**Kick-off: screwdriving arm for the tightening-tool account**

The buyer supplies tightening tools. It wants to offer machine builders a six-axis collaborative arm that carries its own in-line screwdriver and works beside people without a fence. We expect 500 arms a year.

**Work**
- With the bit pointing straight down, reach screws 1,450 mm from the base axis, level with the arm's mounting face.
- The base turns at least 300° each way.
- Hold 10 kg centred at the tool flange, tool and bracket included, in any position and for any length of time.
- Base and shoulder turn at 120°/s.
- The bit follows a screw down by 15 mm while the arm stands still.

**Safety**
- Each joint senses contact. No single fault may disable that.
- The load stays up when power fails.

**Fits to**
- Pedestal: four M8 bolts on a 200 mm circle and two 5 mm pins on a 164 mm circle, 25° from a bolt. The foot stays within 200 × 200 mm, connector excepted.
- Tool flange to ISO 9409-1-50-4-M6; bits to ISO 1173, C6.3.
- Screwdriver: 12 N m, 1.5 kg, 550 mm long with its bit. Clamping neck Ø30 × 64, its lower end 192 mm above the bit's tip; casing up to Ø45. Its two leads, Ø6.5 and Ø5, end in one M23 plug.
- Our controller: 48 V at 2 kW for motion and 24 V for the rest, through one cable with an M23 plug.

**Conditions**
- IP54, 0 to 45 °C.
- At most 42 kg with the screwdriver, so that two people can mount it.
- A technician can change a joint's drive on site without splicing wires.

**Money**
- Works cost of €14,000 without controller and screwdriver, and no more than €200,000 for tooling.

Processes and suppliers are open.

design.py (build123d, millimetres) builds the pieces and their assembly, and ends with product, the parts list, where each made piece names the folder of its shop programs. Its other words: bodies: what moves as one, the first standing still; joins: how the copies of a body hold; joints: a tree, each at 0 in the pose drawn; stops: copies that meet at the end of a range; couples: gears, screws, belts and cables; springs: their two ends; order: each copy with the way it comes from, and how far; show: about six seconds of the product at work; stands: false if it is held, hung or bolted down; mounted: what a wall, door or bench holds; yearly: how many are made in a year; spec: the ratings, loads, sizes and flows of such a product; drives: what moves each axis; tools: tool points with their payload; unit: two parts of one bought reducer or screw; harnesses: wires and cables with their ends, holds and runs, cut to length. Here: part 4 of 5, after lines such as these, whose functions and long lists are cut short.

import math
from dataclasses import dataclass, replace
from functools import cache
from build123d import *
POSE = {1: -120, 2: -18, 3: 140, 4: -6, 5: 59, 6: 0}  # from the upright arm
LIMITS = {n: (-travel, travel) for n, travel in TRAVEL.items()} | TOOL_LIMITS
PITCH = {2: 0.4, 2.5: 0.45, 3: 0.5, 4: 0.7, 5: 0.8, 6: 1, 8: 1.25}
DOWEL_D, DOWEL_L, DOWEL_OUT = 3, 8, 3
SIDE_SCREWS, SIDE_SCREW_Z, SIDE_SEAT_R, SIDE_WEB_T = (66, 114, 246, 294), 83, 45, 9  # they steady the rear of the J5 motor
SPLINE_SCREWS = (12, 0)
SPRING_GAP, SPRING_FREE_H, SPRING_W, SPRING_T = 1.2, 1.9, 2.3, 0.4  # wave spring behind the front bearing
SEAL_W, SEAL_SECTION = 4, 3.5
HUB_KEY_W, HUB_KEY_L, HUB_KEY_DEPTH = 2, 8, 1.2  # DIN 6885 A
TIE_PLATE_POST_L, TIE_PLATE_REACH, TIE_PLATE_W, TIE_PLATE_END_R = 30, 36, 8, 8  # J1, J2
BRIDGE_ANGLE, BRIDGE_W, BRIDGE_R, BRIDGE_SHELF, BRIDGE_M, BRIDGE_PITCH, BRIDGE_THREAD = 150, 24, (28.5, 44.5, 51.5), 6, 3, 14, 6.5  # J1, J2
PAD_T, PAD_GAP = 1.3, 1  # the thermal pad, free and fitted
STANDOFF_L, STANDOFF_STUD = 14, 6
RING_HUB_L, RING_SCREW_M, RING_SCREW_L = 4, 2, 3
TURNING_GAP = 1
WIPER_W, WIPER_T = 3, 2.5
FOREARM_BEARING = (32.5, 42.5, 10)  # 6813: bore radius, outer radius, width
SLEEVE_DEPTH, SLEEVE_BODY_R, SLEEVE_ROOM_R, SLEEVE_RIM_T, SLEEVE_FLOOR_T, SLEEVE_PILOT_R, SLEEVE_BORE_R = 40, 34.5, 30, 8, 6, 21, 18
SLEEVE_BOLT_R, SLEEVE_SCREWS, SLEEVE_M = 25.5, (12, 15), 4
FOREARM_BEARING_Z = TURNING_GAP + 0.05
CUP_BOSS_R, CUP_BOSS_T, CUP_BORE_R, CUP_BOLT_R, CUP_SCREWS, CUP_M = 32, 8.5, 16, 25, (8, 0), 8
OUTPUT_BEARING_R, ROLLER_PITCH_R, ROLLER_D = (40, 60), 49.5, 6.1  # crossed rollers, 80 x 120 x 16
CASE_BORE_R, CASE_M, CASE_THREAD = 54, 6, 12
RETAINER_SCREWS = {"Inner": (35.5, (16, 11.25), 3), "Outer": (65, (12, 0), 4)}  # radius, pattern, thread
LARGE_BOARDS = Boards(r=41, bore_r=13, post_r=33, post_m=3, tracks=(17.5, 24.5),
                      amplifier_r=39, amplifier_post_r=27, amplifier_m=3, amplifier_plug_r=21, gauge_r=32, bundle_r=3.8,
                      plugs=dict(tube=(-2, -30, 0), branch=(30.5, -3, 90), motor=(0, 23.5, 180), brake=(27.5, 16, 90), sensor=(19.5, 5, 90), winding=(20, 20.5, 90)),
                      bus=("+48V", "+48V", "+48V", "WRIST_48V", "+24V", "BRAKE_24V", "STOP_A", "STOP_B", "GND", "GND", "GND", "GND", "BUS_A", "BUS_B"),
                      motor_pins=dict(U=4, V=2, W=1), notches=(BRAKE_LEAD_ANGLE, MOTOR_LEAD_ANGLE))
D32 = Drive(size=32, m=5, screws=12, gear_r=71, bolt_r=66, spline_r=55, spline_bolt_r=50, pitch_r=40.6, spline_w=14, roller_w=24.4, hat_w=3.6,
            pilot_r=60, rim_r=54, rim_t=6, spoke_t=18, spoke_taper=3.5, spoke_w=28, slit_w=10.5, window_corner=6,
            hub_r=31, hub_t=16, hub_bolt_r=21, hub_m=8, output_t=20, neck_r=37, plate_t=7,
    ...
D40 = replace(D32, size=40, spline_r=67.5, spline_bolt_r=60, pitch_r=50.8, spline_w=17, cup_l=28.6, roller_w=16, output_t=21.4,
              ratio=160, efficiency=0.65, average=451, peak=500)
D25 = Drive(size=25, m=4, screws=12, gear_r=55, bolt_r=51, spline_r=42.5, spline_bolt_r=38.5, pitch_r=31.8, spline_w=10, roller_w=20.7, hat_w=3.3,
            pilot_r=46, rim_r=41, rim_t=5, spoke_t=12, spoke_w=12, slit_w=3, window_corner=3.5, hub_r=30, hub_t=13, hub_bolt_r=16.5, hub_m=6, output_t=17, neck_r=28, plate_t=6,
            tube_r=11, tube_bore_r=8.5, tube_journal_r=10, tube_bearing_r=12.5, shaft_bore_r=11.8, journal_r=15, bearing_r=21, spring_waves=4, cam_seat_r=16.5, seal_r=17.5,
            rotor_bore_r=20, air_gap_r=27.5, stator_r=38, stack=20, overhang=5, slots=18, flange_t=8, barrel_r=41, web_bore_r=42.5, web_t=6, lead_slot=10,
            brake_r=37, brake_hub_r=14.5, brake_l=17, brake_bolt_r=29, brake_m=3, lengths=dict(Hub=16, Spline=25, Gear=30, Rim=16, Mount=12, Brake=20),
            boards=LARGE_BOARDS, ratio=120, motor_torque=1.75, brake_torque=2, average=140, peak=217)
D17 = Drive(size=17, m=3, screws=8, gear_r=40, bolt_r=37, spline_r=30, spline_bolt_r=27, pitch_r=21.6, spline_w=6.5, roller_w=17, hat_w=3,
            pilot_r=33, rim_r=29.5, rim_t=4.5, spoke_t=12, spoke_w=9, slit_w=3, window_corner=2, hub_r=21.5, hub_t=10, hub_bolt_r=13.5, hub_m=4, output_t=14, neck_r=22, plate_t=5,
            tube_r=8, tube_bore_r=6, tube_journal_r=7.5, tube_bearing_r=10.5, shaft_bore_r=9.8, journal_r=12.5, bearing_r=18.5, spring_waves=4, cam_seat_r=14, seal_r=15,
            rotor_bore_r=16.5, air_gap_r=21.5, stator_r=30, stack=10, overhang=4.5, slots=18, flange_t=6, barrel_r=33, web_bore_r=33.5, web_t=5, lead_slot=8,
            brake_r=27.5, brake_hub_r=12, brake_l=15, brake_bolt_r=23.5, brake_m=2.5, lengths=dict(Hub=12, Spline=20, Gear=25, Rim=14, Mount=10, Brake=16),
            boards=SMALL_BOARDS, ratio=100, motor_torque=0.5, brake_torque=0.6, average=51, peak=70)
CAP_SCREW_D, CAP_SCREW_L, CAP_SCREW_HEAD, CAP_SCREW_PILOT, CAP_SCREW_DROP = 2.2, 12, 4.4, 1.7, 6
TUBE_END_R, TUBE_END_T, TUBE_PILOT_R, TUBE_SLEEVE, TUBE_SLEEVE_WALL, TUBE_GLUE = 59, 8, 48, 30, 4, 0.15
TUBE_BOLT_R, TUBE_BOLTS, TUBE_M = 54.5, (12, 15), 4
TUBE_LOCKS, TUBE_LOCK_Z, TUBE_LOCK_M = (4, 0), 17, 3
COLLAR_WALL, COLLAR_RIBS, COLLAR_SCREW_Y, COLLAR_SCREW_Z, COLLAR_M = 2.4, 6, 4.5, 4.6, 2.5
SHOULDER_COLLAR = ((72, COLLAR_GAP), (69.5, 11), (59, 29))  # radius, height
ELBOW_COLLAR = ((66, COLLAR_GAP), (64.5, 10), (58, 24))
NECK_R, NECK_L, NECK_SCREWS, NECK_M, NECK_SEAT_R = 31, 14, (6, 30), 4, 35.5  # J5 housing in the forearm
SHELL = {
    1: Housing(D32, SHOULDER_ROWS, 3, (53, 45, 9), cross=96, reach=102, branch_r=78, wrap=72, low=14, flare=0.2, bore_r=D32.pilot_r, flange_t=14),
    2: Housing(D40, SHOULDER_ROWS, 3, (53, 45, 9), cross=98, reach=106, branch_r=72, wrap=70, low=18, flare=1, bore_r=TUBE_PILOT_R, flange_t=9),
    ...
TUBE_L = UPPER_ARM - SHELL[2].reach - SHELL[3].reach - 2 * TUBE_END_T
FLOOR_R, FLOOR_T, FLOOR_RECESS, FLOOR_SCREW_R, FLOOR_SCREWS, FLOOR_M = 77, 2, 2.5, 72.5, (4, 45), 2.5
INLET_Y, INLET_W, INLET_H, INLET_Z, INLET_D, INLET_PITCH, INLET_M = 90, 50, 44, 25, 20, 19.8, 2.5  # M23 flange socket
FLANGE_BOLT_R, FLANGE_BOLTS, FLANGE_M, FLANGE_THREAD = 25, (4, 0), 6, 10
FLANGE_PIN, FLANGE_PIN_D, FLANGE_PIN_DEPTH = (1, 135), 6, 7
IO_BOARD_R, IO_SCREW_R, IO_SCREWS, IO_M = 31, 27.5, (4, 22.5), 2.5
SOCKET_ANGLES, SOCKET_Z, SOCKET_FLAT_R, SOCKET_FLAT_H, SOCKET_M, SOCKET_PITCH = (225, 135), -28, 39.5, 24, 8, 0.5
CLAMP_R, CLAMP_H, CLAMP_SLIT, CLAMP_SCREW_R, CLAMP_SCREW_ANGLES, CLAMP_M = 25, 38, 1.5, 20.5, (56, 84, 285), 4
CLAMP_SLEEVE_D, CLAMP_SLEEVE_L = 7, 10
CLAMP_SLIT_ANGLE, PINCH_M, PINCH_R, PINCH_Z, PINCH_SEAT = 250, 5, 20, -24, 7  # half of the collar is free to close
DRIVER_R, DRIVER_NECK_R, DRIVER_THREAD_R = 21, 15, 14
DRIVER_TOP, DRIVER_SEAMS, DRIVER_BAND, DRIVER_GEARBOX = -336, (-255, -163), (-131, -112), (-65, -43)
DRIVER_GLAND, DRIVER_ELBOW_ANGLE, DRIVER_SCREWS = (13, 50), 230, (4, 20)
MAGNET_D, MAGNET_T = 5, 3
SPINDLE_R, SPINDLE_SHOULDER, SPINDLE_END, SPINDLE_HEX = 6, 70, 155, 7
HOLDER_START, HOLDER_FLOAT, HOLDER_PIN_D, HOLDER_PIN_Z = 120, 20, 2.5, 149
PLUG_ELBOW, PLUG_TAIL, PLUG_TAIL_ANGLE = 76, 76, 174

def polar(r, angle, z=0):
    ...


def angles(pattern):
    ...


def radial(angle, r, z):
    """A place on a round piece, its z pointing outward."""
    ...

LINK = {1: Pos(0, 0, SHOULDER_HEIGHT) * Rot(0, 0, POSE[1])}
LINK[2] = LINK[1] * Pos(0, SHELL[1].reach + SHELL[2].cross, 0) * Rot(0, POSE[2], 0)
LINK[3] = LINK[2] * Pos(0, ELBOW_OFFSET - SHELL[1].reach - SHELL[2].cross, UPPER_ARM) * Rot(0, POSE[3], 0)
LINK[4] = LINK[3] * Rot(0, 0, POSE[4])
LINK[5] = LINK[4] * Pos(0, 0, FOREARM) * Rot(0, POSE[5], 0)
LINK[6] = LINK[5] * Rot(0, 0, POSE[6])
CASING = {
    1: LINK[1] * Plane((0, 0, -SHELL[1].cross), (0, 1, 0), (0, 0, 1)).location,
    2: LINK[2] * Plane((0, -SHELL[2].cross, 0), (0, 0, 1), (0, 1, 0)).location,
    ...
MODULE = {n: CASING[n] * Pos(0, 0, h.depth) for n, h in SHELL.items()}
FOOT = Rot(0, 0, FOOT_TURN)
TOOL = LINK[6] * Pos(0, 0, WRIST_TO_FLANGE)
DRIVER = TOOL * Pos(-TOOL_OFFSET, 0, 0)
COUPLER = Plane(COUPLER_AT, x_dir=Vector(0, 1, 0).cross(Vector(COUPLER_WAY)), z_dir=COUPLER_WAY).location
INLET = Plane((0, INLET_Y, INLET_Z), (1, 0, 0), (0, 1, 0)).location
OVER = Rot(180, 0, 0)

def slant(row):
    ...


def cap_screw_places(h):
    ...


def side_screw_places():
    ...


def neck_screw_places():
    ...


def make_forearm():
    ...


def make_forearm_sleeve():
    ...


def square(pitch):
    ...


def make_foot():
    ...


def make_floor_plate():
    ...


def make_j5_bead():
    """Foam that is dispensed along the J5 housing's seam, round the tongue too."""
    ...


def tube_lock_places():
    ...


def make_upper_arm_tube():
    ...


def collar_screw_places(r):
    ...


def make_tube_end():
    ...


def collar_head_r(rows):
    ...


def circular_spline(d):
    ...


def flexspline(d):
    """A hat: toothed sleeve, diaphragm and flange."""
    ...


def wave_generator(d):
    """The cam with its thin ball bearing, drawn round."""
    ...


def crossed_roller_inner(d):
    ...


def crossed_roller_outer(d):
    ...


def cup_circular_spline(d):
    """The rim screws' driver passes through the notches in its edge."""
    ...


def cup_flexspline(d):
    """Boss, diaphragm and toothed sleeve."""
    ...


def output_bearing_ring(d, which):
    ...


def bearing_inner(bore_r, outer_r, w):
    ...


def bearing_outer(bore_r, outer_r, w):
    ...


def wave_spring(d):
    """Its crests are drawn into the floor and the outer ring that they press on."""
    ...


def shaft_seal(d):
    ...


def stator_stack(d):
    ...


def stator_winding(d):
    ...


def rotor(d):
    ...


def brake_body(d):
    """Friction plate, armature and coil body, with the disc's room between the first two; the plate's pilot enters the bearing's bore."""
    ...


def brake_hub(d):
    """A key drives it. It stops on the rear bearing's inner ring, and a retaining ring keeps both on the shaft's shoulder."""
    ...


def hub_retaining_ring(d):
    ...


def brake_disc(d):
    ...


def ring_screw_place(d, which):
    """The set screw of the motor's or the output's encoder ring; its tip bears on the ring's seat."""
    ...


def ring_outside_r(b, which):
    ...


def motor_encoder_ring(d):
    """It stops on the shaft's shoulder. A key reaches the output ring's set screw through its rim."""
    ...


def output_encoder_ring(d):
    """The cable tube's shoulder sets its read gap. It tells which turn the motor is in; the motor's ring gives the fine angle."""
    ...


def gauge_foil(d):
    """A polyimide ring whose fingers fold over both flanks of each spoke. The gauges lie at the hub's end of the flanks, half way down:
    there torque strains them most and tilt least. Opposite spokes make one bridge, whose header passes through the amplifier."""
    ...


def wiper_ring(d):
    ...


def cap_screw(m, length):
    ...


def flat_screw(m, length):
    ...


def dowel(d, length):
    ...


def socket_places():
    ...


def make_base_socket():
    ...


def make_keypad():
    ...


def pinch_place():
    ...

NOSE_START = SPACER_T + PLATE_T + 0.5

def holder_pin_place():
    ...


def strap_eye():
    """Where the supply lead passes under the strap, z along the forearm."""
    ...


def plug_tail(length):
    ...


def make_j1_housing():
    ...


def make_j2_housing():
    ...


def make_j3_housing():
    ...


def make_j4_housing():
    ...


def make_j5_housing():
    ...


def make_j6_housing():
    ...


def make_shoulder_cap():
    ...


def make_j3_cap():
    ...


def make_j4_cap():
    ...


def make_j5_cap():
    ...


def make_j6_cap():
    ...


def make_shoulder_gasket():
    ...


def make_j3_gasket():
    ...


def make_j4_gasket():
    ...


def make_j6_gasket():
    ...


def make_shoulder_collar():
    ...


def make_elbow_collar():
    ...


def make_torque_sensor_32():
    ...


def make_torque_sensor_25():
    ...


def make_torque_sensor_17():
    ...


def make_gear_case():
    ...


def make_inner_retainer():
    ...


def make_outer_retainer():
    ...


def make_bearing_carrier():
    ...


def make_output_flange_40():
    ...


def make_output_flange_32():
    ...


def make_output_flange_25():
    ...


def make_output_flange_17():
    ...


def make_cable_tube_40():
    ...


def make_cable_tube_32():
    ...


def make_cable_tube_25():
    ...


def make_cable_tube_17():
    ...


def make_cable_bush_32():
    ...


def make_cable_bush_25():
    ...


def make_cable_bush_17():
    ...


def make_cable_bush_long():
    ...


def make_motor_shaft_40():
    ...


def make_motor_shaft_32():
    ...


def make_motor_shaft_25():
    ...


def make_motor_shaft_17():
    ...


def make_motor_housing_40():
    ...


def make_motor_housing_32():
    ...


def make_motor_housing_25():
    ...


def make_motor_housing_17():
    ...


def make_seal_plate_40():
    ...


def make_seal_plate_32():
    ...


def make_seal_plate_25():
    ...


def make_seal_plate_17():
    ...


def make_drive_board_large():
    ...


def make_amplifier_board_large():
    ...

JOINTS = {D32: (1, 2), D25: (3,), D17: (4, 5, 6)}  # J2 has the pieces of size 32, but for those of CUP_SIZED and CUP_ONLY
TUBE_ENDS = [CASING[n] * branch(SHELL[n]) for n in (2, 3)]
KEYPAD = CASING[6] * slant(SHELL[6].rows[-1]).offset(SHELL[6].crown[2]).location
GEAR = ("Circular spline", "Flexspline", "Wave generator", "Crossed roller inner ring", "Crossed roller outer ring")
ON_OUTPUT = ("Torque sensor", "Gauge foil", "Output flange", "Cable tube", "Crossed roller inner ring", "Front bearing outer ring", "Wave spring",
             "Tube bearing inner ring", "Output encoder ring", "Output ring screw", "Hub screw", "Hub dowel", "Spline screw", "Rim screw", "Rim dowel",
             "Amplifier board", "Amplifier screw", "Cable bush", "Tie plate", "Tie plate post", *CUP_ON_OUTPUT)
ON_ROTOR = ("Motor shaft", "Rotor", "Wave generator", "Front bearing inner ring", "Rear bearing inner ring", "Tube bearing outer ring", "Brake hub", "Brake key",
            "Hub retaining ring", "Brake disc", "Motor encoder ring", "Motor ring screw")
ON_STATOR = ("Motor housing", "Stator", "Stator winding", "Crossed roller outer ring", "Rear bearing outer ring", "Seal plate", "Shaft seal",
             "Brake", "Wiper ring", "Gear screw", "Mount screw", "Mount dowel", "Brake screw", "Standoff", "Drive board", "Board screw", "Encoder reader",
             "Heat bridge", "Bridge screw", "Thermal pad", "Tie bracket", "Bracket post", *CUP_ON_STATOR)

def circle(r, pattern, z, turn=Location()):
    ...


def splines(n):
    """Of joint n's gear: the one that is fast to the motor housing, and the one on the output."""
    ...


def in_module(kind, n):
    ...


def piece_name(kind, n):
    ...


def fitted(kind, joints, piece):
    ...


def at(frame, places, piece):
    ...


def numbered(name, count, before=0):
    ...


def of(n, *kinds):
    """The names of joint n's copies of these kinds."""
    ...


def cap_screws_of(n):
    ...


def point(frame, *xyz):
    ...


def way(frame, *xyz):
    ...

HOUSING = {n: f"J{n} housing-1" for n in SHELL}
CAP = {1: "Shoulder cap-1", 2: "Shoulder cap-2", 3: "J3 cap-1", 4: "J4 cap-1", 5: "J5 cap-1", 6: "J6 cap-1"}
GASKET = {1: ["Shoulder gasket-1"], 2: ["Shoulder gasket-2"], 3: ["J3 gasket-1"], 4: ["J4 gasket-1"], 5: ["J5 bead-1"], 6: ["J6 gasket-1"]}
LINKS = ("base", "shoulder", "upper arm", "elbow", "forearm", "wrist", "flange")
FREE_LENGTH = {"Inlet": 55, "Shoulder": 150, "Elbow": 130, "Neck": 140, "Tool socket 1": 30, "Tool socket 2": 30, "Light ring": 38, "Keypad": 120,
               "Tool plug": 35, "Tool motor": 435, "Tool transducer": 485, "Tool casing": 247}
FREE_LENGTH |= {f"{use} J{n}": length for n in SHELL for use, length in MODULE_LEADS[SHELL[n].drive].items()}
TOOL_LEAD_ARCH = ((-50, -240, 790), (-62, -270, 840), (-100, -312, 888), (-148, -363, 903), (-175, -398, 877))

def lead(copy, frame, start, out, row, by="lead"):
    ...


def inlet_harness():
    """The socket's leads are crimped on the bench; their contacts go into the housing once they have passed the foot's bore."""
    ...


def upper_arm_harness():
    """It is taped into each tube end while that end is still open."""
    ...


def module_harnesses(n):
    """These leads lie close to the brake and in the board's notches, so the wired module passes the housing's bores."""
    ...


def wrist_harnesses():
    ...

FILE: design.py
def tool_leads():
    tail, side = LINK[4] * COUPLER * plug_tail(PLUG_TAIL), DRIVER_R + 8
    top, belly = (point(DRIVER, polar(r, DRIVER_ELBOW_ANGLE, z)) for r, z in ((DRIVER_R + 3, DRIVER_TOP + 12), (side + 8, DRIVER_TOP / 2)))
    return {
        "name": "Screwdriver leads",
        "ends": {"plug": {"on": "Coupler socket-1", "drawn": "Coupler plug-1", "by": "M23 12", "at": point(tail, 0, 0, 0), "out": way(tail, 0, 0, 1)},
                 "motor": lead("Screwdriver-1", DRIVER, polar(*DRIVER_GLAND, DRIVER_TOP - 22), (0, 0, -1), (1, 0, 0), "mould"),
                 "transducer": lead("Screwdriver-1", DRIVER, polar(side, DRIVER_ELBOW_ANGLE, DRIVER_GEARBOX[0] - 14), (0, 0, -1), (1, 0, 0), "mould")},
        "holds": {"fork": {"at": point(tail, 0, 0, FREE_LENGTH["Tool plug"]), "along": way(tail, 0, 0, 1)},
                  "casing": {"tie": "Screwdriver-1", "at": top, "along": way(DRIVER, 0, 0, 1)}},  # the second tie is on the casing, not round both leads
        "runs": [{"via": ["plug", FREE_LENGTH["Tool plug"], "fork"], "cover": "white ties"},
                 ["fork", FREE_LENGTH["Tool motor"], *map(list, TOOL_LEAD_ARCH), "motor"],
                 ["fork", FREE_LENGTH["Tool transducer"], *[[x - 6, y + 3, z - 4] for x, y, z in TOOL_LEAD_ARCH], "casing", FREE_LENGTH["Tool casing"], belly, "transducer"]],
        "cables": [{"kind": "8x0.34 screened robot cable", "d": 6.5, "from": "plug", "to": "motor", "amps": 3},
                   {"kind": "4x0.14 screened robot cable", "d": 5, "from": "plug", "to": "transducer", "amps": 0.1}],
    }


def all_harnesses():
    return [inlet_harness(), *[one for n in SHELL for one in module_harnesses(n)], upper_arm_harness(), *wrist_harnesses(), tool_leads()]


# ================================================================ pieces, bodies and joints
WHITE, WHITE_PLASTIC = "#f2f1ee paint", "#f2f1ee plastic"


def made(name, material, finish):
    return {name: {"folder": name.lower().replace(" ", "_"), "material": material, "finish": finish}}


def bought(name, material, finish, grams, threads=()):
    return {"bought": name, "material": material, "finish": finish, "grams": grams, **({"threads": list(threads)} if threads else {})}


def thread(male, d, z0, z1, place=Location(), pitch=None):
    return {"male": male, "d": d, "pitch": pitch or PITCH[d], "from": point(place, 0, 0, z0), "to": point(place, 0, 0, z1)}


def socket_screw(m, length):  # class 12.9; all screws in metal and the dowels are set with thread locker
    return {"bought": f"ISO4762 M{m}x{length}"}


def coated_screw(m, length):
    """For a grip too short to keep its preload by stretch."""
    return bought(f"socket head cap screw DIN 912 M{m} x {length}, class 12.9, with pre-applied thread lock DIN 267-27", "alloy steel 42CrMo4", "blackened steel",
                  round(m * m * length / 100, 1), [thread(True, m, 0, -length)])


def sunk_screw(m, length):
    return bought(f"countersunk socket screw DIN 7991 M{m} x {length}", "stainless steel 304", "stainless steel", round(m * m * length / 150, 1), [thread(True, m, -m / 2, -length)])


def plastics_screw(d, length):
    return bought(f"countersunk thread-forming screw for plastics {d} x {length}", "stainless steel 304", "stainless steel", round(d * d * length / 150, 1),
                  [thread(True, d, -d / 2, -length, pitch=-1)])


def hexagon_post(m, length):
    return bought(f"male-female hexagon standoff M{m} x {length}", "brass C360", "brass", round(m * length / 15),
                  [thread(True, m, 0, -STANDOFF_STUD), thread(False, m, length, length - STANDOFF_STUD)])


def ball_bearing(name, size, use, grams):
    bore_r, outer_r, w = size
    return {f"{name} {side} ring": bought(f"thin-section deep groove ball bearing {2 * bore_r:g} x {2 * outer_r:g} x {w}, {use}", "bearing steel 100Cr6", "steel", grams)
            for side in ("inner", "outer")}


def encoder_ring(d, which, name, bore_r, grams):
    hole = thread(False, RING_SCREW_M, -RING_SCREW_L, ring_outside_r(d.boards, which) - bore_r - RING_SCREW_L, ring_screw_place(d, which))
    return bought(f"{name}, on a set-screw hub, bore {2 * bore_r:g}", "aluminium 6061-T6", "dark grey plastic", grams[f"{which} encoder ring"], [hole])


# grams of the bought pieces of sizes 32, 25 and 17
GRAMS = {"Circular spline": (450, 185, 65), "Flexspline": (205, 120, 60), "Wave generator": (310, 135, 30), "Crossed roller inner ring": (820, 400, 175),
         "Crossed roller outer ring": (1000, 495, 225), "Stator": (440, 215, 68), "Stator winding": (290, 140, 70), "Rotor": (240, 160, 45),
         "Brake": (490, 330, 140), "Brake hub": (28, 21, 17), "Brake disc": (32, 16, 9),
         "Motor encoder ring": (28, 33, 19), "Output encoder ring": (12, 14, 7), "Bearing ring": (16, 13, 11), "Tube bearing ring": (3.5, 2, 1.7)}


def module_pieces(d):
    n, b, grams = max(k for k in SHELL if SHELL[k].drive is d), d.boards, {kind: row[list(JOINTS).index(d)] for kind, row in GRAMS.items()}
    gear = f"strain wave reducer, high-torque hat type with crossed roller bearing, size {d.size}, {d.ratio}:1, holes to order"
    motor = f"frameless brushless motor {2 * d.stator_r} x {d.stack}, 48 V, {d.motor_torque} N m, with a 10k NTC in its winding"
    brake = f"spring-applied holding brake, flat hollow type with pilot and splined hub, 24 V, {d.brake_torque} N m"
    kinds = {
        **{kind: bought(gear, "alloy steel 42CrMo4", "steel", grams[kind]) for kind in GEAR},
        "Crossed roller inner ring": bought(gear, "alloy steel 42CrMo4", "steel", grams["Crossed roller inner ring"],
                                            [thread(False, d.m, 0, 12, p) for p in circle(d.spline_bolt_r, SPLINE_SCREWS, d.z_roller)]),
        **ball_bearing("Front bearing", d.shaft_bearing, "sealed, front", grams["Bearing ring"]),
        **ball_bearing("Rear bearing", d.shaft_bearing, "sealed, rear", grams["Bearing ring"]),
        **ball_bearing("Tube bearing", d.tube_bearing, "shielded", grams["Tube bearing ring"]),
        "Stator": bought(f"stator of {motor}", "electrical steel M270-35A", "blackened steel", grams["Stator"]),
        "Stator winding": bought(f"stator of {motor}", "copper", "copper", grams["Stator winding"]),
        "Rotor": bought(f"magnet rotor of {motor}", "steel C45", "nickel", grams["Rotor"]),
        "Brake": bought(brake, "steel C45", "zinc steel", grams["Brake"], [thread(False, b.post_m, 0, -STANDOFF_STUD - 1.5, p) for p in in_module("Standoff", n)]),
        **{kind: bought(brake, "steel C45", "blackened steel", grams[kind]) for kind in ("Brake hub", "Brake disc")},
        "Brake key": bought(f"parallel key DIN 6885 A {HUB_KEY_W} x {HUB_KEY_W} x {HUB_KEY_L}", "steel C45", "steel", 0.2),
        "Hub retaining ring": bought(f"single-turn retaining ring for shaft {2 * d.brake_hub_r:g}, light series", "spring steel", "blackened steel", 1) | {"flexible": True},
        "Motor encoder ring": encoder_ring(d, "Motor", f"magnetic encoder ring, track {2 * b.tracks[1]:g}", d.motor_ring_r, grams),
        "Output encoder ring": encoder_ring(d, "Output", f"absolute magnetic encoder ring, track {2 * b.tracks[0]:g}", d.output_ring_r, grams),
        **{f"{which} ring screw": {"bought": f"ISO4026 M{RING_SCREW_M}x{RING_SCREW_L}"} for which in ("Motor", "Output")},
        "Gauge foil": bought(f"strain gauge foil with pin headers, two full bridges of 1000 ohm, for spokes {d.spoke_w} x {d.spoke_t}", "PET", "#c98a2b plastic", 0.2),
        "Wave spring": bought(f"wave spring washer for bearing bore {2 * d.bearing_r:g}, {d.spring_waves} waves, free height {SPRING_FREE_H}",
                              "spring steel", "blackened steel", 1) | {"flexible": True},
        "Shaft seal": bought(f"radial lip seal {2 * d.seal_r:g} x {2 * (d.seal_r + SEAL_SECTION):g} x {SEAL_W}, FKM", "rubber FKM", "black rubber", 3),
        "Wiper ring": bought(f"rotary wiper seal {2 * d.gear_r} x {2 * (d.gear_r + WIPER_T):g}, NBR", "rubber NBR", "grey rubber", 3),
        **{f"{use} screw": socket_screw(*d.screw(use)) for use in d.lengths},
        **{kind: hexagon_post(b.post_m, STANDOFF_L) for kind in ("Standoff", "Bracket post")},
        "Board screw": socket_screw(b.post_m, 6),
        "Amplifier screw": socket_screw(b.amplifier_m, 6),
        **{kind: {"bought": "ISO2338 {}x{}".format(*d.dowel())} for kind in ("Hub dowel", "Rim dowel")},
        "Mount dowel": {"bought": f"ISO2338 {DOWEL_D}x{DOWEL_L}"},
        "Encoder reader": bought("off-axis absolute magnetic encoder read head, SPI, 3.3 V", "PA6-GF30", "black plastic", 0.2),
    }
    pieces = {piece_name(kind, n): entry for kind, entry in kinds.items()}
    # J1's and J2's sensors carry the arm's tilt, which reverses: their steel is quenched and tempered
    sensor = ("alloy steel 42CrMo4", "blackened steel") if d is D32 else ("aluminium 7075-T6", "aluminium")
    for kind, material, finish in (("Torque sensor", *sensor), ("Output flange", "aluminium 7075-T6", "aluminium"),
                                   ("Cable tube", "aluminium 6061-T6", "aluminium"), ("Cable bush", "aluminium 6061-T6", "aluminium"), ("Motor shaft", "steel C45", "steel"),
                                   ("Motor housing", "aluminium 6061-T6", "aluminium"), ("Seal plate", "aluminium 6061-T6", "aluminium"),
                                   ("Tie bracket", "aluminium 5052-H32", "aluminium"), ("Drive board", "FR4", "green"), ("Amplifier board", "FR4", "green")):
        pieces |= made(piece_name(kind, n), material, finish)
    return pieces


def cup_pieces(d):
    gear = f"strain wave reducer, cup component set, size {d.size}, {d.ratio}:1, with a plain hollow wave generator, holes and notches to order"
    bearing = f"crossed roller bearing {2 * OUTPUT_BEARING_R[0]} x {2 * OUTPUT_BEARING_R[1]} x {d.roller_w}, split outer ring, 42.1 kN, sealed"
    kinds = {
        **{kind: bought(gear, "alloy steel 42CrMo4", "steel", grams) for kind, grams in (("Circular spline", 850), ("Flexspline", 340), ("Wave generator", 510))},
        **{f"Crossed roller {side} ring": bought(bearing, "bearing steel 100Cr6", "steel", grams) for side, grams in (("inner", 298), ("outer", 402))},
    }
    n = next(k for k in SHELL if SHELL[k].drive is d)
    pieces = {piece_name(kind, n): entry for kind, entry in kinds.items()} | made(piece_name("Motor shaft", n), "steel C45", "steel")
    for kind in ("Output flange", "Inner retainer", "Outer retainer"):
        pieces |= made(piece_name(kind, n), "aluminium 7075-T6", "aluminium")
    for kind in ("Gear case", "Bearing carrier", "Cable tube", "Motor housing", "Seal plate"):
        pieces |= made(piece_name(kind, n), "aluminium 6061-T6", "aluminium")
    return pieces

def all_pieces():
    # The castings serve as cast (yield 85 MPa): at peak torque the J1 web sees 40 MPa. The rim screws go in by about three diameters, and the threads bear
    # 1.6 times their preload. Friction alone then passes 700, 340 and 107 N m through the rims of sizes 32, 25 and 17: 1.4 times the drives' peaks or more.
    pieces = made("Foot", "aluminium A356", "#8d8985 paint")
    for name in ("Floor plate", "Tie plate"):
        pieces |= made(name, "aluminium 5052-H32", "aluminium")
    for name in (*[f"J{n} housing" for n in SHELL], "Forearm"):
        pieces |= made(name, "aluminium A356", WHITE)
    for name in ("Shoulder cap", "J3 cap", "J4 cap", "J5 cap", "J6 cap", "Shoulder collar", "Elbow collar"):
        pieces |= made(name, "PC-ABS", WHITE_PLASTIC)
    for name in ("Shoulder gasket", "J3 gasket", "J4 gasket", "J6 gasket"):
        pieces |= made(name, "foam", "grey rubber")  # closed-cell EPDM
    for name in ("Upper arm tube", "Tube end", "Forearm sleeve", "Cable bush long", "Tool flange", "Tool spacer", "Tool plate", "Heat bridge"):
        pieces |= made(name, "aluminium 6061-T6", "aluminium")
    pieces |= made("Tool clamp", "aluminium 6061-T6", "black paint") | made("Holder spring", "spring steel", "steel")
    pieces |= made("Light ring", "PC", "#8f86ff plastic") | made("Flange board", "FR4", "green")
    for d in JOINTS:
        pieces |= module_pieces(d)
    pieces |= cup_pieces(D40)
    screwdriver = "in-line servo screwdriver with planetary gearbox and torque transducer, 12 N m"
    coupler = "M23 flange socket, 12 pins, with backshell and moulded supply lead"
    return pieces | {
        **ball_bearing("Forearm bearing", FOREARM_BEARING, "6813-2RS", 63),
        "Tie plate post": hexagon_post(LARGE_BOARDS.amplifier_m, TIE_PLATE_POST_L),
        "Base socket": bought("M23 flange socket with gasket and crimped leads, 16 pins of 8 A, the earth pin bonded to its shell", "brass C360", "nickel", 45),
        "Tool socket": bought("M8 panel socket, 8 pins, front mounting", "brass C360", "nickel", 6, [thread(True, SOCKET_M, 0, -8, pitch=SOCKET_PITCH)]),
        "LED strip": bought("RGB LED strip, 4 wide, 24 V 1 W", "PET", "white plastic", 3),  # wrapped round, drawn as a closed ring
        "Thermal pad": bought(f"self-adhesive insulating thermal gap pad, {PAD_T} thick, 5 W/m K", "silicone", "grey rubber", 1),
        "J5 bead": bought("formed-in-place polyurethane foam gasket", "foam", "grey rubber", 1),
        "Keypad": bought("self-adhesive membrane keypad, 5 keys on a resistor ladder", "PET", "light grey plastic", 4),
        "Screwdriver": bought(screwdriver, "aluminium 6061-T6", "black paint", 1150, [thread(True, 2 * DRIVER_THREAD_R, NOSE_START, NOSE_START + 12, pitch=1)]),
        "Screwdriver spindle": bought(screwdriver, "alloy steel 42CrMo4", "steel", 90),
        "Bit holder": bought(f"telescopic magnetic bit holder, {HOLDER_FLOAT} of travel, for a hexagon spindle of {SPINDLE_HEX}", "alloy steel 42CrMo4", "steel", 45),
        "Clamp sleeve": bought(f"spacer sleeve M{CLAMP_M}, {CLAMP_SLEEVE_D} x {CLAMP_SLEEVE_L}", "stainless steel 304", "stainless steel", 2),
        "Holder pin": {"bought": f"ISO2338 {HOLDER_PIN_D}x10"},
        "Screwdriver nose": bought("spindle nose for screwdriver, M28 x 1", "aluminium 6061-T6", "black paint", 130,
                                   [thread(False, 2 * DRIVER_THREAD_R, NOSE_START, NOSE_START + 14, pitch=1)]),
        "Bit": bought("cross-recess bit PH2 x 25, ISO 1173 C6.3", "tool steel O1", "blackened steel", 5),
        "Bit magnet": {"bought": f"MAGNET {MAGNET_D}x{MAGNET_T}"},
        "Strap": bought("rubber-lined hook-and-loop cable strap", "rubber", "black rubber", 20),
        "Coupler socket": bought(coupler, "aluminium 6061-T6", "#3a3b42 paint", 95),
        "Supply lead": bought(coupler, "rubber", "black rubber", 12),
        "Coupler plug": bought("M23 angled plug with coupling nut, 12 pins", "aluminium 6061-T6", "#4a4434 paint", 95),
        "Cap screw": plastics_screw(CAP_SCREW_D, CAP_SCREW_L),
        "Tool pin": {"bought": f"ISO2338 {FLANGE_PIN_D}x24"},
        **{name: sunk_screw(*size) for name, size in FLAT_SCREWS.items()},
        **{name: socket_screw(*size) for name, size in CAP_SCREWS.items()},
        **{name: coated_screw(*CAP_SCREWS[name]) for name in ("Inner retainer screw", "Outer retainer screw")},
        "Clamp screw": socket_screw(*CAP_SCREWS["Clamp screw"]) | {"finish": "zinc steel"},
    }


FLAT_SCREWS = {"Floor screw": (FLOOR_M, 8), "Tube lock screw": (TUBE_LOCK_M, 6), "Shoulder collar screw": (COLLAR_M, 16), "Elbow collar screw": (COLLAR_M, 10),
               "Neck screw": (NECK_M, 10)}
CAP_SCREWS = {"Socket screw": (INLET_M, 8), "Tube bolt": (TUBE_M, 16), "Sleeve screw": (SLEEVE_M, 14), "Side screw": (D17.m, 20), "Flange screw": (D17.m, 20),
              "Flange board screw": (IO_M, 6), "Tool screw": (FLANGE_M, 25), "Clamp screw": (CLAMP_M, 30), "Pinch screw": (PINCH_M, 16), "Bridge screw": (BRIDGE_M, 35),
              "Cup screw": (CUP_M, 20), "Case screw": (CASE_M, 30), "Inner retainer screw": (RETAINER_SCREWS["Inner"][2], 10), "Outer retainer screw": (RETAINER_SCREWS["Outer"][2], 12)}


def stator_link(n):
    return LINKS[n if n <= 2 else n - 1]


def output_link(n):
    return LINKS[n - 1 if n <= 2 else n]


def all_bodies():
    bodies = {
        "base": ["Foot-1"],
        "shoulder": [],
        "upper arm": ["Upper arm tube-1", "Shoulder collar-1", "Elbow collar-1", *numbered("Tube end", 2), *numbered("Tube bolt", 2 * TUBE_BOLTS[0]),
                      *numbered("Tube lock screw", 2 * TUBE_LOCKS[0]), *numbered("Shoulder collar screw", 2), *numbered("Elbow collar screw", 2)],
        "elbow": ["Forearm bearing outer ring-1"],
        "forearm": ["Forearm-1", "Forearm sleeve-1", "Forearm bearing inner ring-1", "Strap-1", "Supply lead-1", "Coupler socket-1", "Coupler plug-1",
                    *numbered("Sleeve screw", SLEEVE_SCREWS[0]), *numbered("Neck screw", NECK_SCREWS[0]), *numbered("Side screw", len(SIDE_SCREWS))],
        "wrist": ["Keypad-1"],
        "flange": ["Tool flange-1", "Light ring-1", "LED strip-1", "Flange board-1", *numbered("Flange board screw", IO_SCREWS[0]), *numbered("Tool socket", 2),
                   *numbered("Flange screw", 8), "Tool spacer-1", "Tool plate-1", "Tool pin-1", *numbered("Tool screw", FLANGE_BOLTS[0]), "Tool clamp-1",
                   *numbered("Clamp sleeve", 3), *numbered("Clamp screw", 3), "Pinch screw-1", "Screwdriver-1", "Screwdriver nose-1"],
        "spindle": ["Screwdriver spindle-1", "Holder spring-1"],
        "bit": ["Bit holder-1", "Holder pin-1", "Bit magnet-1", "Bit-1"],
    }
    for n in SHELL:
        held, driven = splines(n)
        bodies[stator_link(n)] += [HOUSING[n], CAP[n], *GASKET[n], *cap_screws_of(n), *of(n, held, *ON_STATOR)]
        bodies[output_link(n)] += of(n, driven, *ON_OUTPUT)
        bodies[f"rotor {n}"] = of(n, *ON_ROTOR)
    return bodies


def axis(n):
    return way(LINK[n], 0, 0, 1) if n in (1, 4, 6) else way(LINK[n], 0, 1, 0)


def all_joints():
    return [
        *[{"name": f"J{n}", "type": "hinge", "on": LINKS[n - 1], "moves": LINKS[n], "at": point(MODULE[n], 0, 0, SHELL[n].drive.z_roller), "axis": axis(n),
           "range": [end - POSE[n] for end in LIMITS[n]]} for n in SHELL],
        *[{"name": f"J{n} rotor", "type": "hinge", "on": stator_link(n), "moves": f"rotor {n}", "at": point(MODULE[n], 0, 0, SHELL[n].drive.z_wall), "axis": axis(n)}
          for n in SHELL],
        {"name": "spindle", "type": "hinge", "on": "flange", "moves": "spindle", "at": point(DRIVER, 0, 0, NOSE_START), "axis": way(DRIVER, 0, 0, 1)},
        {"name": "float", "type": "slide", "on": "spindle", "moves": "bit", "at": point(DRIVER, 0, 0, HOLDER_PIN_Z), "axis": way(DRIVER, 0, 0, -1), "range": [0, HOLDER_FLOAT]},
    ]


MODULE_JOINS = (
    ("Gauge foil", "Torque sensor", "glue"), ("Gauge foil", "Amplifier board", "solder"), ("Bearing carrier", "Output flange", "press"),
    ("Cable bush", "Torque sensor", "press"), ("Tube bearing outer ring", "Motor shaft", "press"), ("Front bearing inner ring", "Motor shaft", "press"),
    ("Wave generator", "Motor shaft", "press"), ("Rotor", "Motor shaft", "glue"), ("Rear bearing inner ring", "Motor shaft", "press"),
    ("Brake hub", "Motor shaft", "press"), ("Rear bearing outer ring", "Motor housing", "glue"), ("Hub dowel", "Output flange", "press"),
    ("Stator", "Motor housing", "glue"), ("Seal plate", "Motor housing", "glue"), ("Shaft seal", "Seal plate", "press"), ("Mount dowel", "Motor housing", "press"),
)
SENSOR_CARRIER = {1: "Foot-1", 2: HOUSING[1], 3: HOUSING[4], 4: "Forearm sleeve-1", 5: HOUSING[6], 6: "Tool flange-1"}


def all_joins():
    joins = [["Tube end-1", "Upper arm tube-1", "glue"], ["Tube end-2", "Upper arm tube-1", "glue"], ["Keypad-1", CAP[6], "glue"],
             ["LED strip-1", "Tool flange-1", "glue"], ["Light ring-1", "Tool flange-1", "glue"], ["Tool pin-1", "Tool flange-1", "press"],
             ["Tool clamp-1", "Screwdriver-1", "clamp"], ["Holder pin-1", "Bit holder-1", "press"], ["Bit magnet-1", "Bit holder-1", "glue"], ["Bit-1", "Bit magnet-1", "magnet"],
             ["Strap-1", "Forearm-1", "tie"], ["Strap-1", "Supply lead-1", "tie"], ["Forearm bearing inner ring-1", "Forearm sleeve-1", "press"],
             ["Coupler plug-1", "Coupler socket-1", "press"]]  # pushed in and held by its coupling nut
    for n in SHELL:
        joins += [[copy, *of(n, b), how] for a, b, how in MODULE_JOINS for copy in of(n, a)]
        joins += [[*of(n, "Cable tube"), *(of(n, "Bearing carrier") or of(n, "Output flange")), "press"]]
        joins += [[wiper, HOUSING[n], "press"] for wiper in of(n, "Wiper ring")]
        joins += [[pin, SENSOR_CARRIER[n], "press"] for pin in of(n, "Rim dowel")]
        joins += [[name, HOUSING[n], "glue"] for name in GASKET[n]]  # self-adhesive
        joins += [[reader, *of(n, "Drive board"), "solder"] for reader in of(n, "Encoder reader")]
        joins += [[pad, *of(n, "Heat bridge"), "glue"] for pad in of(n, "Thermal pad")]  # self-adhesive
    return joins


# ================================================================ order of assembly
def put(copies, frame, side, travel):
    """The copies come in along the frame's z, from its + or - side."""
    return {"put": [copies] if isinstance(copies, str) else copies, "from": way(frame, 0, 0, side), "travel": travel}


def one_by_one(copies, frame, places, **more):
    return [put(copy, frame * place, 1, 35) | more for copy, place in zip(copies, places)]


def group(name, first, *steps):
    return {"group": name, "steps": [{"put": [first] if isinstance(first, str) else first}, *steps]}


def module_steps(n):
    """A joint module is built and run in on the bench. Whatever is pressed onto the shaft, its other end stands on the press's anvil."""
    travel = SHELL[n].drive.z_board + 20

    def front(*kinds):
        return put(f"@J{n} {kinds[0]}" if kinds[0].islower() else of(n, *kinds), MODULE[n], -1, travel)

    def rear(*kinds):
        return front(*kinds) | {"from": way(MODULE[n], 0, 0, 1)}

    bearings = [front("Front bearing outer ring", "Front bearing inner ring"), rear("Tube bearing outer ring", "Tube bearing inner ring")]
    if SHELL[n].drive.cup_l:
        output = [group(f"J{n} hub", of(n, "Output flange"), front("Hub dowel"), front("Crossed roller inner ring", "Crossed roller outer ring"),
                        front("Inner retainer"), front("Inner retainer screw")),
                  group(f"J{n} carrier", of(n, "Bearing carrier"), rear("Wave spring"), rear("Cable tube")),
                  group(f"J{n} output", of(n, "Gear case"), front("hub"), front("Outer retainer"), front("Outer retainer screw"),
                        rear("Circular spline", "Flexspline"), rear("Cup screw"), rear("carrier"))]
        gear = [front("Wave generator"), *bearings, front("output"), rear("Case screw")]
    else:
        output = [group(f"J{n} output", of(n, "Output flange"), front("Hub dowel"), rear("Wave spring"), rear("Cable tube"))]
        gear = [front(*GEAR), front("Gear screw"), *bearings, front("output"), front("Spline screw")]
    return [
        group(f"J{n} shaft", of(n, "Motor shaft"), front("Rotor")),
        group(f"J{n} seal", of(n, "Seal plate"), front("Shaft seal")),
        *output,
        group(f"J{n} sensor", of(n, "Torque sensor"), front("Cable bush"), front("Gauge foil")),
        group(f"J{n} board", of(n, "Drive board"), front("Encoder reader")),
        *[group(f"J{n} {which.lower()} ring", of(n, f"{which} encoder ring"), put(of(n, f"{which} ring screw"), MODULE[n] * radial(0, 0, 0), 1, 20)) for which in ("Motor", "Output")],
        group(f"J{n} module", of(n, "Motor housing"), rear("Mount dowel"), front("Stator", "Stator winding"), front("shaft"),
              rear("Rear bearing outer ring", "Rear bearing inner ring"), {"put": of(n, "Brake key"), "path": [way(MODULE[n], 3, 0, 0), way(MODULE[n], 0, 0, 40)]},
              rear("Brake", "Brake hub", "Brake disc"), rear("Brake screw"), rear("Hub retaining ring"),
              front("seal"), *gear, front("sensor"), front("Hub screw"),
              *[front(kind) for kind in ("Amplifier board", "Tie plate post", "Tie plate", "Amplifier screw") if of(n, kind)], rear("motor ring"), rear("output ring"),
              *[rear(kind) for kind in ("Standoff", "Heat bridge", "Bridge screw", "Thermal pad") if of(n, kind)],
              rear("board"), rear("Bracket post"), rear("Tie bracket"), rear("Board screw")),
    ]


def seat_module(n):
    """The module goes onto the piece that carries its sensor; the rim screws are set in from the side, under the gear."""
    d = SHELL[n].drive
    return [put(of(n, "Rim dowel"), MODULE[n], 1, 20), put(f"@J{n} module", MODULE[n], 1, 60),
            *[{"put": [screw], "path": [way(MODULE[n], 0, 0, d.lengths["Rim"] + 1), way(MODULE[n], polar(40, a))]}
              for screw, a in zip(of(n, "Rim screw"), angles(d.rim_screws))]]


def housed(n):
    return group(f"J{n} shell", HOUSING[n], put(of(n, "Wiper ring"), MODULE[n], -1, 20))


def mount_screws(n):
    return put(of(n, "Mount screw"), MODULE[n], 1, 170)


def close(n):
    h = SHELL[n]
    seal = {"put": GASKET[n], "in_place": "poured"} if n == 5 else put(GASKET[n], CASING[n] * slant(h.rows[h.seam]).location, 1, 60)
    return [seal, put("@keypad cap" if n == 6 else CAP[n], CASING[n], 1, 90),
            *one_by_one(cap_screws_of(n), CASING[n], cap_screw_places(h))]


def all_steps():
    low, high = TUBE_ENDS
    bolts, locks = TUBE_BOLTS[0], TUBE_LOCKS[0]
    return [
        *[step for n in SHELL for step in module_steps(n)], *[housed(n) for n in SHELL if of(n, "Wiper ring")],
        group("elbow end", "@J3 shell", put("Tube end-2", high, 1, 20), put(numbered("Tube bolt", bolts, bolts), high, 1, 60)),
        group("elbow", HOUSING[4], *seat_module(3)),
        group("sleeve", "Forearm sleeve-1", put(["Forearm bearing inner ring-1", "Forearm bearing outer ring-1"], CASING[4], -1, 30)),
        group("forearm", "Forearm-1", put("@sleeve", CASING[4], 1, 20), put(numbered("Sleeve screw", SLEEVE_SCREWS[0]), CASING[4], 1, 60), *seat_module(4)),
        group("wrist", "@J6 shell", *seat_module(5)),
        group("flange", "Tool flange-1", put(of(6, "Rim dowel"), MODULE[6], 1, 20), put("Flange board-1", MODULE[6], 1, 60),
              put(numbered("Flange board screw", IO_SCREWS[0]), MODULE[6], 1, 60), *one_by_one(numbered("Tool socket", 2), MODULE[6], socket_places()),
              put("LED strip-1", MODULE[6], 1, 30), put("Light ring-1", MODULE[6], 1, 30)),
        group("keypad cap", CAP[6], put("Keypad-1", KEYPAD, 1, 20)),
        group("tool mount", "Tool plate-1", put("Tool clamp-1", TOOL, -1, 20), put(numbered("Clamp sleeve", 3), TOOL, 1, 20), put(numbered("Clamp screw", 3), TOOL, 1, 40)),
        {"put": ["Foot-1"]},
        put("Base socket-1", FOOT * INLET, 1, 30), put(numbered("Socket screw", 4), FOOT * INLET, 1, 30),
        *seat_module(1), put("@J1 shell", MODULE[1], 1, 200), mount_screws(1),
        *seat_module(2), put("@J2 shell", MODULE[2], 1, 200), mount_screws(2),
        put("Tube end-1", low, 1, 20), put(numbered("Tube bolt", bolts), low, 1, 60), put("Upper arm tube-1", low, 1, 50),
        *one_by_one(numbered("Tube lock screw", locks), low, tube_lock_places()),
        put("Shoulder collar-1", low, 1, TUBE_L + 20), *one_by_one(numbered("Shoulder collar screw", 2), low, collar_screw_places(0)),
        put("Elbow collar-1", low, 1, 50), put("@elbow end", low, 1, 60),
        *one_by_one(numbered("Tube lock screw", locks, locks), high, tube_lock_places(), aside={"Elbow collar-1": way(high, 0, 0, 50)}),
        *one_by_one(numbered("Elbow collar screw", 2), high, collar_screw_places(0)),
        put("@elbow", MODULE[3], -1, 170), mount_screws(3),
        put("@forearm", MODULE[4], -1, 150), mount_screws(4),
        put("@J5 shell", LINK[4], 1, 30), *one_by_one(numbered("Neck screw", NECK_SCREWS[0]), MODULE[5], neck_screw_places()),
        put("@wrist", MODULE[5], -1, 150), mount_screws(5), *one_by_one(numbered("Side screw", len(SIDE_SCREWS)), MODULE[5], side_screw_places()),
        put("@J6 module", MODULE[6], -1, 150), mount_screws(6),
        put("@flange", MODULE[6], -1, 30), put(numbered("Flange screw", 8), MODULE[6], -1, 70),
        put("Floor plate-1", FOOT, -1, 20), put(numbered("Floor screw", FLOOR_SCREWS[0]), FOOT, -1, 20),
        *[step for n in SHELL for step in close(n)],
        put("Tool pin-1", TOOL, 1, 30), put("Tool spacer-1", TOOL, 1, 30), put("@tool mount", TOOL, 1, 60), put(numbered("Tool screw", FLANGE_BOLTS[0]), TOOL, 1, 40),
        put(["Screwdriver-1", "Screwdriver spindle-1"], TOOL, -1, 420), put("Pinch screw-1", DRIVER * pinch_place(), 1, 35),
        put("Holder spring-1", TOOL, 1, 100), put("Bit holder-1", TOOL, 1, 50), put("Holder pin-1", DRIVER * holder_pin_place(), 1, 20),
        put("Screwdriver nose-1", TOOL, 1, 200), put("Bit magnet-1", TOOL, 1, 30), put("Bit-1", TOOL, 1, 30),
        {"put": ["Coupler socket-1", "Supply lead-1"], "from": way(LINK[4] * strap_eye(), 0, -1, 0), "travel": 40},
        {"put": ["Strap-1"], "in_place": "wound"}, put("Coupler plug-1", LINK[4] * COUPLER, 1, 30),
    ]


def reach(j1, j2, j3, j6=0):
    """A move that keeps the screwdriver pointing the same way."""
    return {"J1": j1, "J2": j2, "J3": j3, "J4": 0, "J5": -j2 - j3, "J6": j6}


if __name__ == "__main__":
    shoulder_cap, shoulder_gasket = make_shoulder_cap(), make_shoulder_gasket()
    seams = {n: CASING[n] * slant(h.rows[h.seam]).location for n, h in SHELL.items()}
    assembly = Compound(children=[
        FOOT * make_foot(),  # Foot-1
        FOOT * Pos(0, 0, FLOOR_RECESS - FLOOR_T) * make_floor_plate(),  # Floor plate-1
        *at(FOOT, circle(FLOOR_SCREW_R, FLOOR_SCREWS, FLOOR_RECESS - FLOOR_T, OVER), flat_screw(*FLAT_SCREWS["Floor screw"])),  # Floor screw
        FOOT * INLET * make_base_socket(),  # Base socket-1
        *at(FOOT * INLET * Pos(0, 0, 3), square(INLET_PITCH), cap_screw(*CAP_SCREWS["Socket screw"])),  # Socket screw
        CASING[1] * make_j1_housing(),  # J1 housing-1
        CASING[2] * make_j2_housing(),  # J2 housing-1
        CASING[3] * make_j3_housing(),  # J3 housing-1
        CASING[4] * make_j4_housing(),  # J4 housing-1
        CASING[5] * make_j5_housing(),  # J5 housing-1
        CASING[6] * make_j6_housing(),  # J6 housing-1
        CASING[1] * shoulder_cap,  # Shoulder cap-1
        CASING[2] * shoulder_cap,  # Shoulder cap-2
        CASING[3] * make_j3_cap(),  # J3 cap-1
        CASING[4] * make_j4_cap(),  # J4 cap-1
        CASING[5] * make_j5_cap(),  # J5 cap-1
        CASING[6] * make_j6_cap(),  # J6 cap-1
        seams[1] * shoulder_gasket,  # Shoulder gasket-1
        seams[2] * shoulder_gasket,  # Shoulder gasket-2
        seams[3] * make_j3_gasket(),  # J3 gasket-1
        seams[4] * make_j4_gasket(),  # J4 gasket-1
        CASING[5] * make_j5_bead(),  # J5 bead-1
        seams[6] * make_j6_gasket(),  # J6 gasket-1
        *at(Location(), [CASING[n] * p for n in SHELL for p in cap_screw_places(SHELL[n])], flat_screw(CAP_SCREW_D, CAP_SCREW_L)),  # Cap screw
        KEYPAD * make_keypad(),  # Keypad-1
        TUBE_ENDS[0] * Pos(0, 0, TUBE_END_T) * make_upper_arm_tube(),  # Upper arm tube-1
        *at(Location(), TUBE_ENDS, make_tube_end()),  # Tube end
        *at(Location(), [end * p for end in TUBE_ENDS for p in circle(TUBE_BOLT_R, TUBE_BOLTS, TUBE_END_T)], cap_screw(*CAP_SCREWS["Tube bolt"])),  # Tube bolt
        *at(Location(), [end * p for end in TUBE_ENDS for p in tube_lock_places()], flat_screw(*FLAT_SCREWS["Tube lock screw"])),  # Tube lock screw
        TUBE_ENDS[0] * make_shoulder_collar(),  # Shoulder collar-1
        TUBE_ENDS[1] * make_elbow_collar(),  # Elbow collar-1
        *at(TUBE_ENDS[0], collar_screw_places(collar_head_r(SHOULDER_COLLAR)), flat_screw(*FLAT_SCREWS["Shoulder collar screw"])),  # Shoulder collar screw
        *at(TUBE_ENDS[1], collar_screw_places(collar_head_r(ELBOW_COLLAR)), flat_screw(*FLAT_SCREWS["Elbow collar screw"])),  # Elbow collar screw
        LINK[4] * make_forearm(),  # Forearm-1
        CASING[4] * make_forearm_sleeve(),  # Forearm sleeve-1
        *at(CASING[4], circle(SLEEVE_BOLT_R, SLEEVE_SCREWS, TURNING_GAP + SLEEVE_FLOOR_T), cap_screw(*CAP_SCREWS["Sleeve screw"])),  # Sleeve screw
        CASING[4] * Pos(0, 0, FOREARM_BEARING_Z) * bearing_inner(*FOREARM_BEARING),  # Forearm bearing inner ring-1
        CASING[4] * Pos(0, 0, FOREARM_BEARING_Z) * bearing_outer(*FOREARM_BEARING),  # Forearm bearing outer ring-1
        *at(MODULE[5], neck_screw_places(), flat_screw(*FLAT_SCREWS["Neck screw"])),  # Neck screw
        *at(MODULE[5], side_screw_places(), cap_screw(*CAP_SCREWS["Side screw"])),  # Side screw
        *fitted("Torque sensor", JOINTS[D32], make_torque_sensor_32()),  # Torque sensor 32
        *fitted("Output flange", (1,), make_output_flange_32()),  # Output flange 32
        *fitted("Cable tube", (1,), make_cable_tube_32()),  # Cable tube 32
        *fitted("Cable bush", JOINTS[D32], make_cable_bush_32()),  # Cable bush 32
        *fitted("Motor shaft", (1,), make_motor_shaft_32()),  # Motor shaft 32
        *fitted("Motor housing", (1,), make_motor_housing_32()),  # Motor housing 32
        *fitted("Seal plate", (1,), make_seal_plate_32()),  # Seal plate 32
        *fitted("Circular spline", (1,), circular_spline(D32)),  # Circular spline 32
        *fitted("Flexspline", (1,), flexspline(D32)),  # Flexspline 32
        *fitted("Wave generator", (1,), wave_generator(D32)),  # Wave generator 32
        *fitted("Crossed roller inner ring", (1,), crossed_roller_inner(D32)),  # Crossed roller inner ring 32
        *fitted("Crossed roller outer ring", (1,), crossed_roller_outer(D32)),  # Crossed roller outer ring 32
        *fitted("Front bearing inner ring", JOINTS[D32], bearing_inner(*D32.shaft_bearing)),  # Front bearing inner ring 32
        *fitted("Front bearing outer ring", JOINTS[D32], bearing_outer(*D32.shaft_bearing)),  # Front bearing outer ring 32
        *fitted("Rear bearing inner ring", JOINTS[D32], bearing_inner(*D32.shaft_bearing)),  # Rear bearing inner ring 32
        *fitted("Rear bearing outer ring", JOINTS[D32], bearing_outer(*D32.shaft_bearing)),  # Rear bearing outer ring 32
        *fitted("Tube bearing inner ring", JOINTS[D32], bearing_inner(*D32.tube_bearing)),  # Tube bearing inner ring 32
        *fitted("Tube bearing outer ring", JOINTS[D32], bearing_outer(*D32.tube_bearing)),  # Tube bearing outer ring 32
        *fitted("Wave spring", JOINTS[D32], wave_spring(D32)),  # Wave spring 32
        *fitted("Shaft seal", JOINTS[D32], shaft_seal(D32)),  # Shaft seal 32
        *fitted("Stator", JOINTS[D32], stator_stack(D32)),  # Stator 32
        *fitted("Stator winding", JOINTS[D32], stator_winding(D32)),  # Stator winding 32
        *fitted("Rotor", JOINTS[D32], rotor(D32)),  # Rotor 32
        *fitted("Brake", JOINTS[D32], brake_body(D32)),  # Brake 32
        *fitted("Brake hub", JOINTS[D32], brake_hub(D32)),  # Brake hub 32
        *fitted("Hub retaining ring", JOINTS[D32], hub_retaining_ring(D32)),  # Hub retaining ring 32
        *fitted("Brake disc", JOINTS[D32], brake_disc(D32)),  # Brake disc 32
        *fitted("Motor encoder ring", JOINTS[D32], motor_encoder_ring(D32)),  # Motor encoder ring 32
        *fitted("Output encoder ring", JOINTS[D32], output_encoder_ring(D32)),  # Output encoder ring 32
        *fitted("Gauge foil", JOINTS[D32], gauge_foil(D32)),  # Gauge foil 32
        *fitted("Wiper ring", JOINTS[D32], wiper_ring(D32)),  # Wiper ring 32
        *fitted("Hub screw", JOINTS[D32], cap_screw(*D32.screw("Hub"))),  # Hub screw 32
        *fitted("Hub dowel", JOINTS[D32], dowel(*D32.dowel())),  # Hub dowel 32
        *fitted("Rim dowel", JOINTS[D32], dowel(*D32.dowel())),  # Rim dowel 32
        *fitted("Spline screw", (1,), cap_screw(*D32.screw("Spline"))),  # Spline screw 32
        *fitted("Gear screw", (1,), cap_screw(*D32.screw("Gear"))),  # Gear screw 32
        *fitted("Rim screw", JOINTS[D32], cap_screw(*D32.screw("Rim"))),  # Rim screw 32
        *fitted("Mount screw", JOINTS[D32], cap_screw(*D32.screw("Mount"))),  # Mount screw 32
        *fitted("Brake screw", JOINTS[D32], cap_screw(*D32.screw("Brake"))),  # Brake screw 32
        *fitted("Output flange", (2,), make_output_flange_40()),  # Output flange 40
        *fitted("Cable tube", (2,), make_cable_tube_40()),  # Cable tube 40
        *fitted("Motor shaft", (2,), make_motor_shaft_40()),  # Motor shaft 40
        *fitted("Motor housing", (2,), make_motor_housing_40()),  # Motor housing 40
        *fitted("Seal plate", (2,), make_seal_plate_40()),  # Seal plate 40
        *fitted("Circular spline", (2,), cup_circular_spline(D40)),  # Circular spline 40
        *fitted("Flexspline", (2,), cup_flexspline(D40)),  # Flexspline 40
        *fitted("Wave generator", (2,), wave_generator(D40)),  # Wave generator 40
        *fitted("Crossed roller inner ring", (2,), output_bearing_ring(D40, "Inner")),  # Crossed roller inner ring 40
        *fitted("Crossed roller outer ring", (2,), output_bearing_ring(D40, "Outer")),  # Crossed roller outer ring 40

        *fitted("Gear case", (2,), make_gear_case()),  # Gear case
        *fitted("Inner retainer", (2,), make_inner_retainer()),  # Inner retainer
        *fitted("Outer retainer", (2,), make_outer_retainer()),  # Outer retainer
        *fitted("Bearing carrier", (2,), make_bearing_carrier()),  # Bearing carrier
        *fitted("Case screw", (2,), cap_screw(*CAP_SCREWS["Case screw"])),  # Case screw
        *fitted("Cup screw", (2,), cap_screw(*CAP_SCREWS["Cup screw"])),  # Cup screw
        *fitted("Inner retainer screw", (2,), cap_screw(*CAP_SCREWS["Inner retainer screw"])),  # Inner retainer screw
        *fitted("Outer retainer screw", (2,), cap_screw(*CAP_SCREWS["Outer retainer screw"])),  # Outer retainer screw
        *fitted("Torque sensor", JOINTS[D25], make_torque_sensor_25()),  # Torque sensor 25
        *fitted("Output flange", JOINTS[D25], make_output_flange_25()),  # Output flange 25
        *fitted("Cable tube", JOINTS[D25], make_cable_tube_25()),  # Cable tube 25
        *fitted("Cable bush", JOINTS[D25], make_cable_bush_25()),  # Cable bush 25
        *fitted("Motor shaft", JOINTS[D25], make_motor_shaft_25()),  # Motor shaft 25
        *fitted("Motor housing", JOINTS[D25], make_motor_housing_25()),  # Motor housing 25
        *fitted("Seal plate", JOINTS[D25], make_seal_plate_25()),  # Seal plate 25
        *fitted("Circular spline", JOINTS[D25], circular_spline(D25)),  # Circular spline 25
        *fitted("Flexspline", JOINTS[D25], flexspline(D25)),  # Flexspline 25
        *fitted("Wave generator", JOINTS[D25], wave_generator(D25)),  # Wave generator 25
        *fitted("Crossed roller inner ring", JOINTS[D25], crossed_roller_inner(D25)),  # Crossed roller inner ring 25
        *fitted("Crossed roller outer ring", JOINTS[D25], crossed_roller_outer(D25)),  # Crossed roller outer ring 25
        *fitted("Front bearing inner ring", JOINTS[D25], bearing_inner(*D25.shaft_bearing)),  # Front bearing inner ring 25
        *fitted("Front bearing outer ring", JOINTS[D25], bearing_outer(*D25.shaft_bearing)),  # Front bearing outer ring 25
        *fitted("Rear bearing inner ring", JOINTS[D25], bearing_inner(*D25.shaft_bearing)),  # Rear bearing inner ring 25
        *fitted("Rear bearing outer ring", JOINTS[D25], bearing_outer(*D25.shaft_bearing)),  # Rear bearing outer ring 25
        *fitted("Tube bearing inner ring", JOINTS[D25], bearing_inner(*D25.tube_bearing)),  # Tube bearing inner ring 25
        *fitted("Tube bearing outer ring", JOINTS[D25], bearing_outer(*D25.tube_bearing)),  # Tube bearing outer ring 25
        *fitted("Wave spring", JOINTS[D25], wave_spring(D25)),  # Wave spring 25
        *fitted("Shaft seal", JOINTS[D25], shaft_seal(D25)),  # Shaft seal 25
        *fitted("Stator", JOINTS[D25], stator_stack(D25)),  # Stator 25
        *fitted("Stator winding", JOINTS[D25], stator_winding(D25)),  # Stator winding 25
        *fitted("Rotor", JOINTS[D25], rotor(D25)),  # Rotor 25
        *fitted("Brake", JOINTS[D25], brake_body(D25)),  # Brake 25
        *fitted("Brake hub", JOINTS[D25], brake_hub(D25)),  # Brake hub 25
        *fitted("Hub retaining ring", JOINTS[D25], hub_retaining_ring(D25)),  # Hub retaining ring 25
        *fitted("Brake disc", JOINTS[D25], brake_disc(D25)),  # Brake disc 25
        *fitted("Motor encoder ring", JOINTS[D25], motor_encoder_ring(D25)),  # Motor encoder ring 25
        *fitted("Output encoder ring", JOINTS[D25], output_encoder_ring(D25)),  # Output encoder ring 25
        *fitted("Gauge foil", JOINTS[D25], gauge_foil(D25)),  # Gauge foil 25
        *fitted("Wiper ring", JOINTS[D25], wiper_ring(D25)),  # Wiper ring 25
        *fitted("Hub screw", JOINTS[D25], cap_screw(*D25.screw("Hub"))),  # Hub screw 25
        *fitted("Hub dowel", JOINTS[D25], dowel(*D25.dowel())),  # Hub dowel 25
        *fitted("Rim dowel", JOINTS[D25], dowel(*D25.dowel())),  # Rim dowel 25
        *fitted("Spline screw", JOINTS[D25], cap_screw(*D25.screw("Spline"))),  # Spline screw 25
        *fitted("Gear screw", JOINTS[D25], cap_screw(*D25.screw("Gear"))),  # Gear screw 25
        *fitted("Rim screw", JOINTS[D25], cap_screw(*D25.screw("Rim"))),  # Rim screw 25
        *fitted("Mount screw", JOINTS[D25], cap_screw(*D25.screw("Mount"))),  # Mount screw 25
        *fitted("Brake screw", JOINTS[D25], cap_screw(*D25.screw("Brake"))),  # Brake screw 25
        *fitted("Torque sensor", JOINTS[D17], make_torque_sensor_17()),  # Torque sensor 17
        *fitted("Output flange", JOINTS[D17], make_output_flange_17()),  # Output flange 17
        *fitted("Cable tube", JOINTS[D17], make_cable_tube_17()),  # Cable tube 17
        *fitted("Cable bush", (4,), make_cable_bush_long()),  # Cable bush long
        *fitted("Cable bush", (5, 6), make_cable_bush_17()),  # Cable bush 17
        *fitted("Motor shaft", JOINTS[D17], make_motor_shaft_17()),  # Motor shaft 17
        *fitted("Motor housing", JOINTS[D17], make_motor_housing_17()),  # Motor housing 17
        *fitted("Seal plate", JOINTS[D17], make_seal_plate_17()),  # Seal plate 17
        *fitted("Circular spline", JOINTS[D17], circular_spline(D17)),  # Circular spline 17
        *fitted("Flexspline", JOINTS[D17], flexspline(D17)),  # Flexspline 17
        *fitted("Wave generator", JOINTS[D17], wave_generator(D17)),  # Wave generator 17
        *fitted("Crossed roller inner ring", JOINTS[D17], crossed_roller_inner(D17)),  # Crossed roller inner ring 17
        *fitted("Crossed roller outer ring", JOINTS[D17], crossed_roller_outer(D17)),  # Crossed roller outer ring 17
        *fitted("Front bearing inner ring", JOINTS[D17], bearing_inner(*D17.shaft_bearing)),  # Front bearing inner ring 17
        *fitted("Front bearing outer ring", JOINTS[D17], bearing_outer(*D17.shaft_bearing)),  # Front bearing outer ring 17
        *fitted("Rear bearing inner ring", JOINTS[D17], bearing_inner(*D17.shaft_bearing)),  # Rear bearing inner ring 17
        *fitted("Rear bearing outer ring", JOINTS[D17], bearing_outer(*D17.shaft_bearing)),  # Rear bearing outer ring 17
        *fitted("Tube bearing inner ring", JOINTS[D17], bearing_inner(*D17.tube_bearing)),  # Tube bearing inner ring 17
        *fitted("Tube bearing outer ring", JOINTS[D17], bearing_outer(*D17.tube_bearing)),  # Tube bearing outer ring 17
        *fitted("Wave spring", JOINTS[D17], wave_spring(D17)),  # Wave spring 17
        *fitted("Shaft seal", JOINTS[D17], shaft_seal(D17)),  # Shaft seal 17
        *fitted("Stator", JOINTS[D17], stator_stack(D17)),  # Stator 17
        *fitted("Stator winding", JOINTS[D17], stator_winding(D17)),  # Stator winding 17
        *fitted("Rotor", JOINTS[D17], rotor(D17)),  # Rotor 17
        *fitted("Brake", JOINTS[D17], brake_body(D17)),  # Brake 17
        *fitted("Brake hub", JOINTS[D17], brake_hub(D17)),  # Brake hub 17
        *fitted("Hub retaining ring", JOINTS[D17], hub_retaining_ring(D17)),  # Hub retaining ring 17
        *fitted("Brake disc", JOINTS[D17], brake_disc(D17)),  # Brake disc 17
        *fitted("Motor encoder ring", JOINTS[D17], motor_encoder_ring(D17)),  # Motor encoder ring 17
        *fitted("Output encoder ring", JOINTS[D17], output_encoder_ring(D17)),  # Output encoder ring 17
        *fitted("Gauge foil", JOINTS[D17], gauge_foil(D17)),  # Gauge foil 17
        *fitted("Wiper ring", JOINTS[D17], wiper_ring(D17)),  # Wiper ring 17
        *fitted("Hub screw", JOINTS[D17], cap_screw(*D17.screw("Hub"))),  # Hub screw 17
        *fitted("Hub dowel", JOINTS[D17], dowel(*D17.dowel())),  # Hub dowel 17
        *fitted("Rim dowel", JOINTS[D17], dowel(*D17.dowel())),  # Rim dowel 17
        *fitted("Spline screw", JOINTS[D17], cap_screw(*D17.screw("Spline"))),  # Spline screw 17
        *fitted("Gear screw", JOINTS[D17], cap_screw(*D17.screw("Gear"))),  # Gear screw 17
        *fitted("Rim screw", JOINTS[D17], cap_screw(*D17.screw("Rim"))),  # Rim screw 17
        *fitted("Mount screw", JOINTS[D17], cap_screw(*D17.screw("Mount"))),  # Mount screw 17
        *fitted("Brake screw", JOINTS[D17], cap_screw(*D17.screw("Brake"))),  # Brake screw 17
        *fitted("Drive board", (1, 2, 3), make_drive_board_large()),  # Drive board large
        *fitted("Amplifier board", (1, 2, 3), make_amplifier_board_large()),  # Amplifier board large
